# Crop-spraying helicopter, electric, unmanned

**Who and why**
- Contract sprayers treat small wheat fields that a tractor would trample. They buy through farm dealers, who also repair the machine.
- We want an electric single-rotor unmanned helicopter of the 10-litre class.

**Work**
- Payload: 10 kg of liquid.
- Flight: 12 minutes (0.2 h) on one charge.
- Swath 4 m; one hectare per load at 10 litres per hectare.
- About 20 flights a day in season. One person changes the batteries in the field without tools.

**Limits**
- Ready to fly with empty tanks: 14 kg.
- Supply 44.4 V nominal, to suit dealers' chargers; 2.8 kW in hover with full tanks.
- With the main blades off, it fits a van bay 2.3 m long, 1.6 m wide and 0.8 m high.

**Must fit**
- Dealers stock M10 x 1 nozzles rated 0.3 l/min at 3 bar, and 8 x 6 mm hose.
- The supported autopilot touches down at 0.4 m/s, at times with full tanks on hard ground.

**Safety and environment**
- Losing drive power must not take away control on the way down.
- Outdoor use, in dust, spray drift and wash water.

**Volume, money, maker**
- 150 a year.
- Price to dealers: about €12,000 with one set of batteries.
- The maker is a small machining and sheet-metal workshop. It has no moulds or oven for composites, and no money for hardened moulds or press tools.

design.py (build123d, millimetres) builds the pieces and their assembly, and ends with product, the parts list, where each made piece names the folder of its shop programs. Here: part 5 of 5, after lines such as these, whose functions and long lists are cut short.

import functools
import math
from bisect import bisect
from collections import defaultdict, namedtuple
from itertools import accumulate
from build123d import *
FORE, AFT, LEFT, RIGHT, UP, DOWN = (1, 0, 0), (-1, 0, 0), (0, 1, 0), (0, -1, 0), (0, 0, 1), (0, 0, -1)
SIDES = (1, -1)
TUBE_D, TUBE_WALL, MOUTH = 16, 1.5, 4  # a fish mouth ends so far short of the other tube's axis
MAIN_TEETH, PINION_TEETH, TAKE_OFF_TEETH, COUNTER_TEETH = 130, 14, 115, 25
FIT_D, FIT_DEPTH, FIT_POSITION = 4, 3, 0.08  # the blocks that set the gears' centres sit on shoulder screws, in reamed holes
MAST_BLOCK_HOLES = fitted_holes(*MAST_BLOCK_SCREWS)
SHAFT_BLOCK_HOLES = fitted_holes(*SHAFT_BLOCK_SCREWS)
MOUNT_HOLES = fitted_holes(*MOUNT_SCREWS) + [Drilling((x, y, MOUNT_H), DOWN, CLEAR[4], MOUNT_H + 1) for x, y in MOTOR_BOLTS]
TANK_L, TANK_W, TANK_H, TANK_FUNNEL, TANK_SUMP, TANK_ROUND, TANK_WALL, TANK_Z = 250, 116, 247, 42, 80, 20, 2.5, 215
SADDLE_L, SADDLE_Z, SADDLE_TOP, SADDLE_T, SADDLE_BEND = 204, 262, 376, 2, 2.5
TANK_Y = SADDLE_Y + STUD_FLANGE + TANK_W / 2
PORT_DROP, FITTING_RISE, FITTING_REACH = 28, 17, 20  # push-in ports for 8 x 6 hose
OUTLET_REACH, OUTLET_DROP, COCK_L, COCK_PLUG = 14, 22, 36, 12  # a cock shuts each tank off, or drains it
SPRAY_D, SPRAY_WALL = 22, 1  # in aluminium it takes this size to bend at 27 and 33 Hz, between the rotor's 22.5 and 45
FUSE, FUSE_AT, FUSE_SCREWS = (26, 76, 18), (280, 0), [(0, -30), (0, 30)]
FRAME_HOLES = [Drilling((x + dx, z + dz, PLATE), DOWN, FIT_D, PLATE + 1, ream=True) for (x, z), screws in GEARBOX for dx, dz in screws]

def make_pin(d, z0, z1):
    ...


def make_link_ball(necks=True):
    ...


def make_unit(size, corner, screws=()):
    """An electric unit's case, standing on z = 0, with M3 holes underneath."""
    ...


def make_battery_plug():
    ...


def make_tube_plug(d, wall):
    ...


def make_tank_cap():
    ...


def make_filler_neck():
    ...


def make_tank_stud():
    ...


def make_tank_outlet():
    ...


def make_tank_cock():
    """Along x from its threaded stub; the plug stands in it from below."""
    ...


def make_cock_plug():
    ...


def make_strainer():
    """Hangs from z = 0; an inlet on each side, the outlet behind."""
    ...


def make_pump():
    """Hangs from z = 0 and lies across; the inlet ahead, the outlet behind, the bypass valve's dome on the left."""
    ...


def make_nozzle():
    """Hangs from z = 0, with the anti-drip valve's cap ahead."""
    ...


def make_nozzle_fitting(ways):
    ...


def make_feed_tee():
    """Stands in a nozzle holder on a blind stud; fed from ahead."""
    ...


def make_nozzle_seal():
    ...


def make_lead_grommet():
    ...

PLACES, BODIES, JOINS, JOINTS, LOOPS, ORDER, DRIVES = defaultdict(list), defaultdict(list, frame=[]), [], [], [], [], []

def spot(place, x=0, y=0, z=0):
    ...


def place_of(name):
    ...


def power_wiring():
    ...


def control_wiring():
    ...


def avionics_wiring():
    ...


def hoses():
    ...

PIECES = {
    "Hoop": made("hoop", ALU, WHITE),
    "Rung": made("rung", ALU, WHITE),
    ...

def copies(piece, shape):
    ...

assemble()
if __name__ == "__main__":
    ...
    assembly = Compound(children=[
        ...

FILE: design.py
        *copies("Skid plug", make_tube_plug(TUBE_D, TUBE_WALL)),  # Skid plug
        *copies("Boom plug", make_tube_plug(SPRAY_D, SPRAY_WALL)),  # Boom plug
        *copies("Tank cap", make_tank_cap()),  # Tank cap
        *copies("Tank stud", make_tank_stud()),  # Tank stud
        *copies("Tank outlet", make_tank_outlet()),  # Tank outlet
        *copies("Tank cock", make_tank_cock()),  # Tank cock
        *copies("Cock plug", make_cock_plug()),  # Cock plug
        *copies("Strainer", make_strainer()),  # Strainer
        *copies("Pump", make_pump()),  # Pump
        *copies("Nozzle", make_nozzle()),  # Nozzle
        *copies("Nozzle tee", make_nozzle_fitting((LEFT, RIGHT))),  # Nozzle tee
        *copies("Nozzle elbow", make_nozzle_fitting((LEFT,))),  # Nozzle elbow
        *copies("Feed tee", make_feed_tee()),  # Feed tee
        *copies("Pinion screw, thread lock", make_pin(3, -4, 0)),  # Pinion screw, thread lock
        *copies("Post stud, thread lock", make_pin(3, -16, 0)),  # Post stud, thread lock
        *copies("Nozzle seal", make_nozzle_seal()),  # Nozzle seal
        *copies("Lead grommet", make_lead_grommet()),  # Lead grommet
        *copies("Main fuse", make_unit(FUSE, 4, FUSE_SCREWS)),  # Main fuse
        *copies("Guide ball", make_link_ball(False)),  # Guide ball
        *copies("Battery plug", make_battery_plug()),  # Battery plug
        *copies("Filler neck", make_filler_neck()),  # Filler neck
    ])
    CYCLIC = ("left servo", "right servo", "rear servo")
    product = {
        "name": "Crop-spraying unmanned helicopter",
        "yearly": 150,
        "pieces": PIECES,
        "bodies": BODIES,
        "joins": JOINS,
        "joints": JOINTS,
        "loops": LOOPS,
        "couples": [{"follows": "motor", "drive": "rotor", "ratio": MAIN_TEETH / PINION_TEETH, "between": ["Motor pinion-1", "Main gear-1"]},
                    {"follows": "countershaft", "drive": "rotor", "ratio": TAKE_OFF_TEETH / COUNTER_TEETH, "between": ["Take-off pinion-1", "Take-off gear-1"]},
                    {"follows": "tail rotor", "drive": "countershaft", "ratio": 1, "between": ["Pulley-2", "Pulley-1"], "belt": "Tail belt-1"}],
        "drives": DRIVES,
        "tools": [{"on": "Tank saddle-1", "at": [0, 0, SADDLE_Z], "payload_kg": 10}],
        "carries": [{"on": ["Tank-1", "Tank-2"], "newtons": 100}],
        "balances": True,
        "harnesses": [*power_wiring(), *control_wiring(), *avionics_wiring(), *hoses()],
        "order": ORDER,
        "tolerances": {piece: {"features": [{"at": list(hole.at), "d": FIT_D, "size": "H7", "position": FIT_POSITION} for hole in holes if hole.ream]}
                       for piece, holes in (("Side frame", FRAME_HOLES), ("Mast block", MAST_BLOCK_HOLES), ("Shaft block", SHAFT_BLOCK_HOLES), ("Motor mount", MOUNT_HOLES))},
        "show": [{"move": {"rotor": 360, **dict(zip(CYCLIC, (-10, -10, -10))), "tail servo": -5}, "seconds": 1.5},
                 {"move": {"rotor": 900, **dict(zip(CYCLIC, (20, 20, 20))), "tail servo": 20}, "seconds": 1.2, "steady": True},
                 {"move": {"rotor": 1440, **dict(zip(CYCLIC, (0, 0, 30))), "tail servo": 0}, "seconds": 1.2, "steady": True},
                 {"move": {"rotor": 1980, **dict(zip(CYCLIC, (20, -15, 0))), "tail servo": -20}, "seconds": 1.2, "steady": True},
                 {"move": {"rotor": 2520, **dict(zip(CYCLIC, (0, 0, 0))), "tail servo": 0}, "seconds": 1.2, "steady": True}],
        "spec": {"grams": 14000,
                 "volts": 44.4, "watts": 2800, "run_hours": 0.2, "use": "outdoor",
                 "flows": [*[{"of": "water", "bar": 0, "in": [0, s * TANK_Y, TANK_Z - 5], "out": [OUTLET_REACH + COCK_L - 2, s * TANK_Y, TANK_Z - OUTLET_DROP], "bore": 5,
                              "open": {name: 0}, "shut": {name: 90}} for s, name in zip(SIDES, ("left cock", "right cock"))],
                           {"of": "water", "bar": 3, "in": list(spot(place_of("Nozzle elbow-1"), 0, FITTING_REACH - 2, FITTING_RISE)), "out": list(spot(place_of("Nozzle-3"), z=-71)), "bore": 1}]},
    }
